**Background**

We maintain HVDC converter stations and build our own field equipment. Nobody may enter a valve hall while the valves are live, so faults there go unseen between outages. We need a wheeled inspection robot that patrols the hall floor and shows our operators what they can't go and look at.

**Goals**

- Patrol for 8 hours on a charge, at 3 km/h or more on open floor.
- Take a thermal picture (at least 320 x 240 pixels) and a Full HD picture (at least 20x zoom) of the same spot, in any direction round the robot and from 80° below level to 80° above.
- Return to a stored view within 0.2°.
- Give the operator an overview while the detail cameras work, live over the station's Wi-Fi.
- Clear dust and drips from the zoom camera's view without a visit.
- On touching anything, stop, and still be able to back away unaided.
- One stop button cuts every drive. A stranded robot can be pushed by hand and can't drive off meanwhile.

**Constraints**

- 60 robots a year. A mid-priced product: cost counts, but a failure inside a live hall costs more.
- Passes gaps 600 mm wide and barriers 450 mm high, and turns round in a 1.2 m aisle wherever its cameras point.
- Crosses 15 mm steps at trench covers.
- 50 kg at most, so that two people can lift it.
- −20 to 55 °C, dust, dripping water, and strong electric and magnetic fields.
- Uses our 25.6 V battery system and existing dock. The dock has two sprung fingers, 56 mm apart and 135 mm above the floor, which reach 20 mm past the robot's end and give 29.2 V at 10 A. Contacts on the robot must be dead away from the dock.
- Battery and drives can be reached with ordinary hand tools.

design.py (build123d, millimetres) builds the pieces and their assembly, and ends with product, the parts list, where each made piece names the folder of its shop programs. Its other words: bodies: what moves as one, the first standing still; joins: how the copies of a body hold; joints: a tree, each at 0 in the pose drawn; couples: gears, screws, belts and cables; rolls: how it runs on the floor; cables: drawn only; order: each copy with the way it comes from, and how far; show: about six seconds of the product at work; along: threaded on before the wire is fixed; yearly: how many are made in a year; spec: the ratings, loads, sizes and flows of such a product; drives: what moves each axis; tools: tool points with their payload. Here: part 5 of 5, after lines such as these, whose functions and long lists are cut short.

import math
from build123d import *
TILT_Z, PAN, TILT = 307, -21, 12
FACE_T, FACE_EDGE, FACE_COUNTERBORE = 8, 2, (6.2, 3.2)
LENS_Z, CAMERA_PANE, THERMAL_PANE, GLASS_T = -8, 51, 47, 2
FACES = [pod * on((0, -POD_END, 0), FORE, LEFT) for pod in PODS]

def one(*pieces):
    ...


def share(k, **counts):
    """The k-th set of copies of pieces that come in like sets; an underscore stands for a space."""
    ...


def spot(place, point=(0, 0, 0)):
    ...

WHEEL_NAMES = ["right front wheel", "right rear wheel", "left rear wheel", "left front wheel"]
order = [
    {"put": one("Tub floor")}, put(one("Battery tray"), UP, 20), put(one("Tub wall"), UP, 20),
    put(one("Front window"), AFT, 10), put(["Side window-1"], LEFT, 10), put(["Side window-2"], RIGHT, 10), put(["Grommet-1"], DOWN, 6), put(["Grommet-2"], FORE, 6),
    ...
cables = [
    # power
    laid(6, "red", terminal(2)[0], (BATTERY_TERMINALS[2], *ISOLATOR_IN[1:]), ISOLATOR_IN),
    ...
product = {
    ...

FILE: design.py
    "drives": [
        *[{"joint": WHEEL_NAMES[2 * k - 2], "by": share(k, Gearmotor=1, Gearmotor_shaft=1), "rated": 18, "peak": 36, "speed": 600, "brake": True} for k in (1, 2)],
        {"joint": "pan", "by": share(1, Stepper_motor=1, Stepper_rotor=1), "rated": 4, "peak": 8, "speed": 30},
        {"joint": "tilt", "by": share(2, Stepper_motor=1, Stepper_rotor=1), "rated": 4, "peak": 8, "speed": 15},
        {"joint": "wiper", "by": one("Wiper gearmotor", "Wiper shaft"), "rated": 0.2, "peak": 0.4, "speed": 200},
        {"joint": "dome pan", "by": one("Dome camera base", "Dome camera turret"), "rated": 0.1, "peak": 0.2, "speed": 60},
        {"joint": "dome tilt", "by": one("Dome camera turret", "Dome camera ball"), "rated": 0.1, "peak": 0.2, "speed": 50}],
    "tools": [{"on": "Camera face plate-1", "at": spot(FACES[1], (0, LENS_Z, FACE_T)), "payload_kg": 0}],  # it carries nothing but its own cameras
    "rolls": {"along": [0, -1, 0], "wheels": [[name, f"Tyre-{k}"] for k, name in enumerate(WHEEL_NAMES, 1)]},
    "cables": cables,
    "order": order,
    "show": [{"move": {"roll": 400, "pan": -PAN, "tilt": -TILT}, "seconds": 1.5}, {"move": {"pan": 75, "tilt": 60, "dome pan": 110, "dome tilt": 40}, "seconds": 1.5}, {"light": True, "seconds": 0.3},
             {"move": {"pan": -50, "tilt": -35, "dome pan": -70}, "seconds": 1.5}, {"move": {"pan": 0, "tilt": 0, "wiper": 110, "dome pan": 0, "dome tilt": 0}, "seconds": 0.9}, {"move": {"wiper": 0}, "seconds": 0.6}],
    "spec": {"grams": 45000, "volts": 25.6, "watts": 108, "run_hours": 8, "celsius": [-20, 55]}}
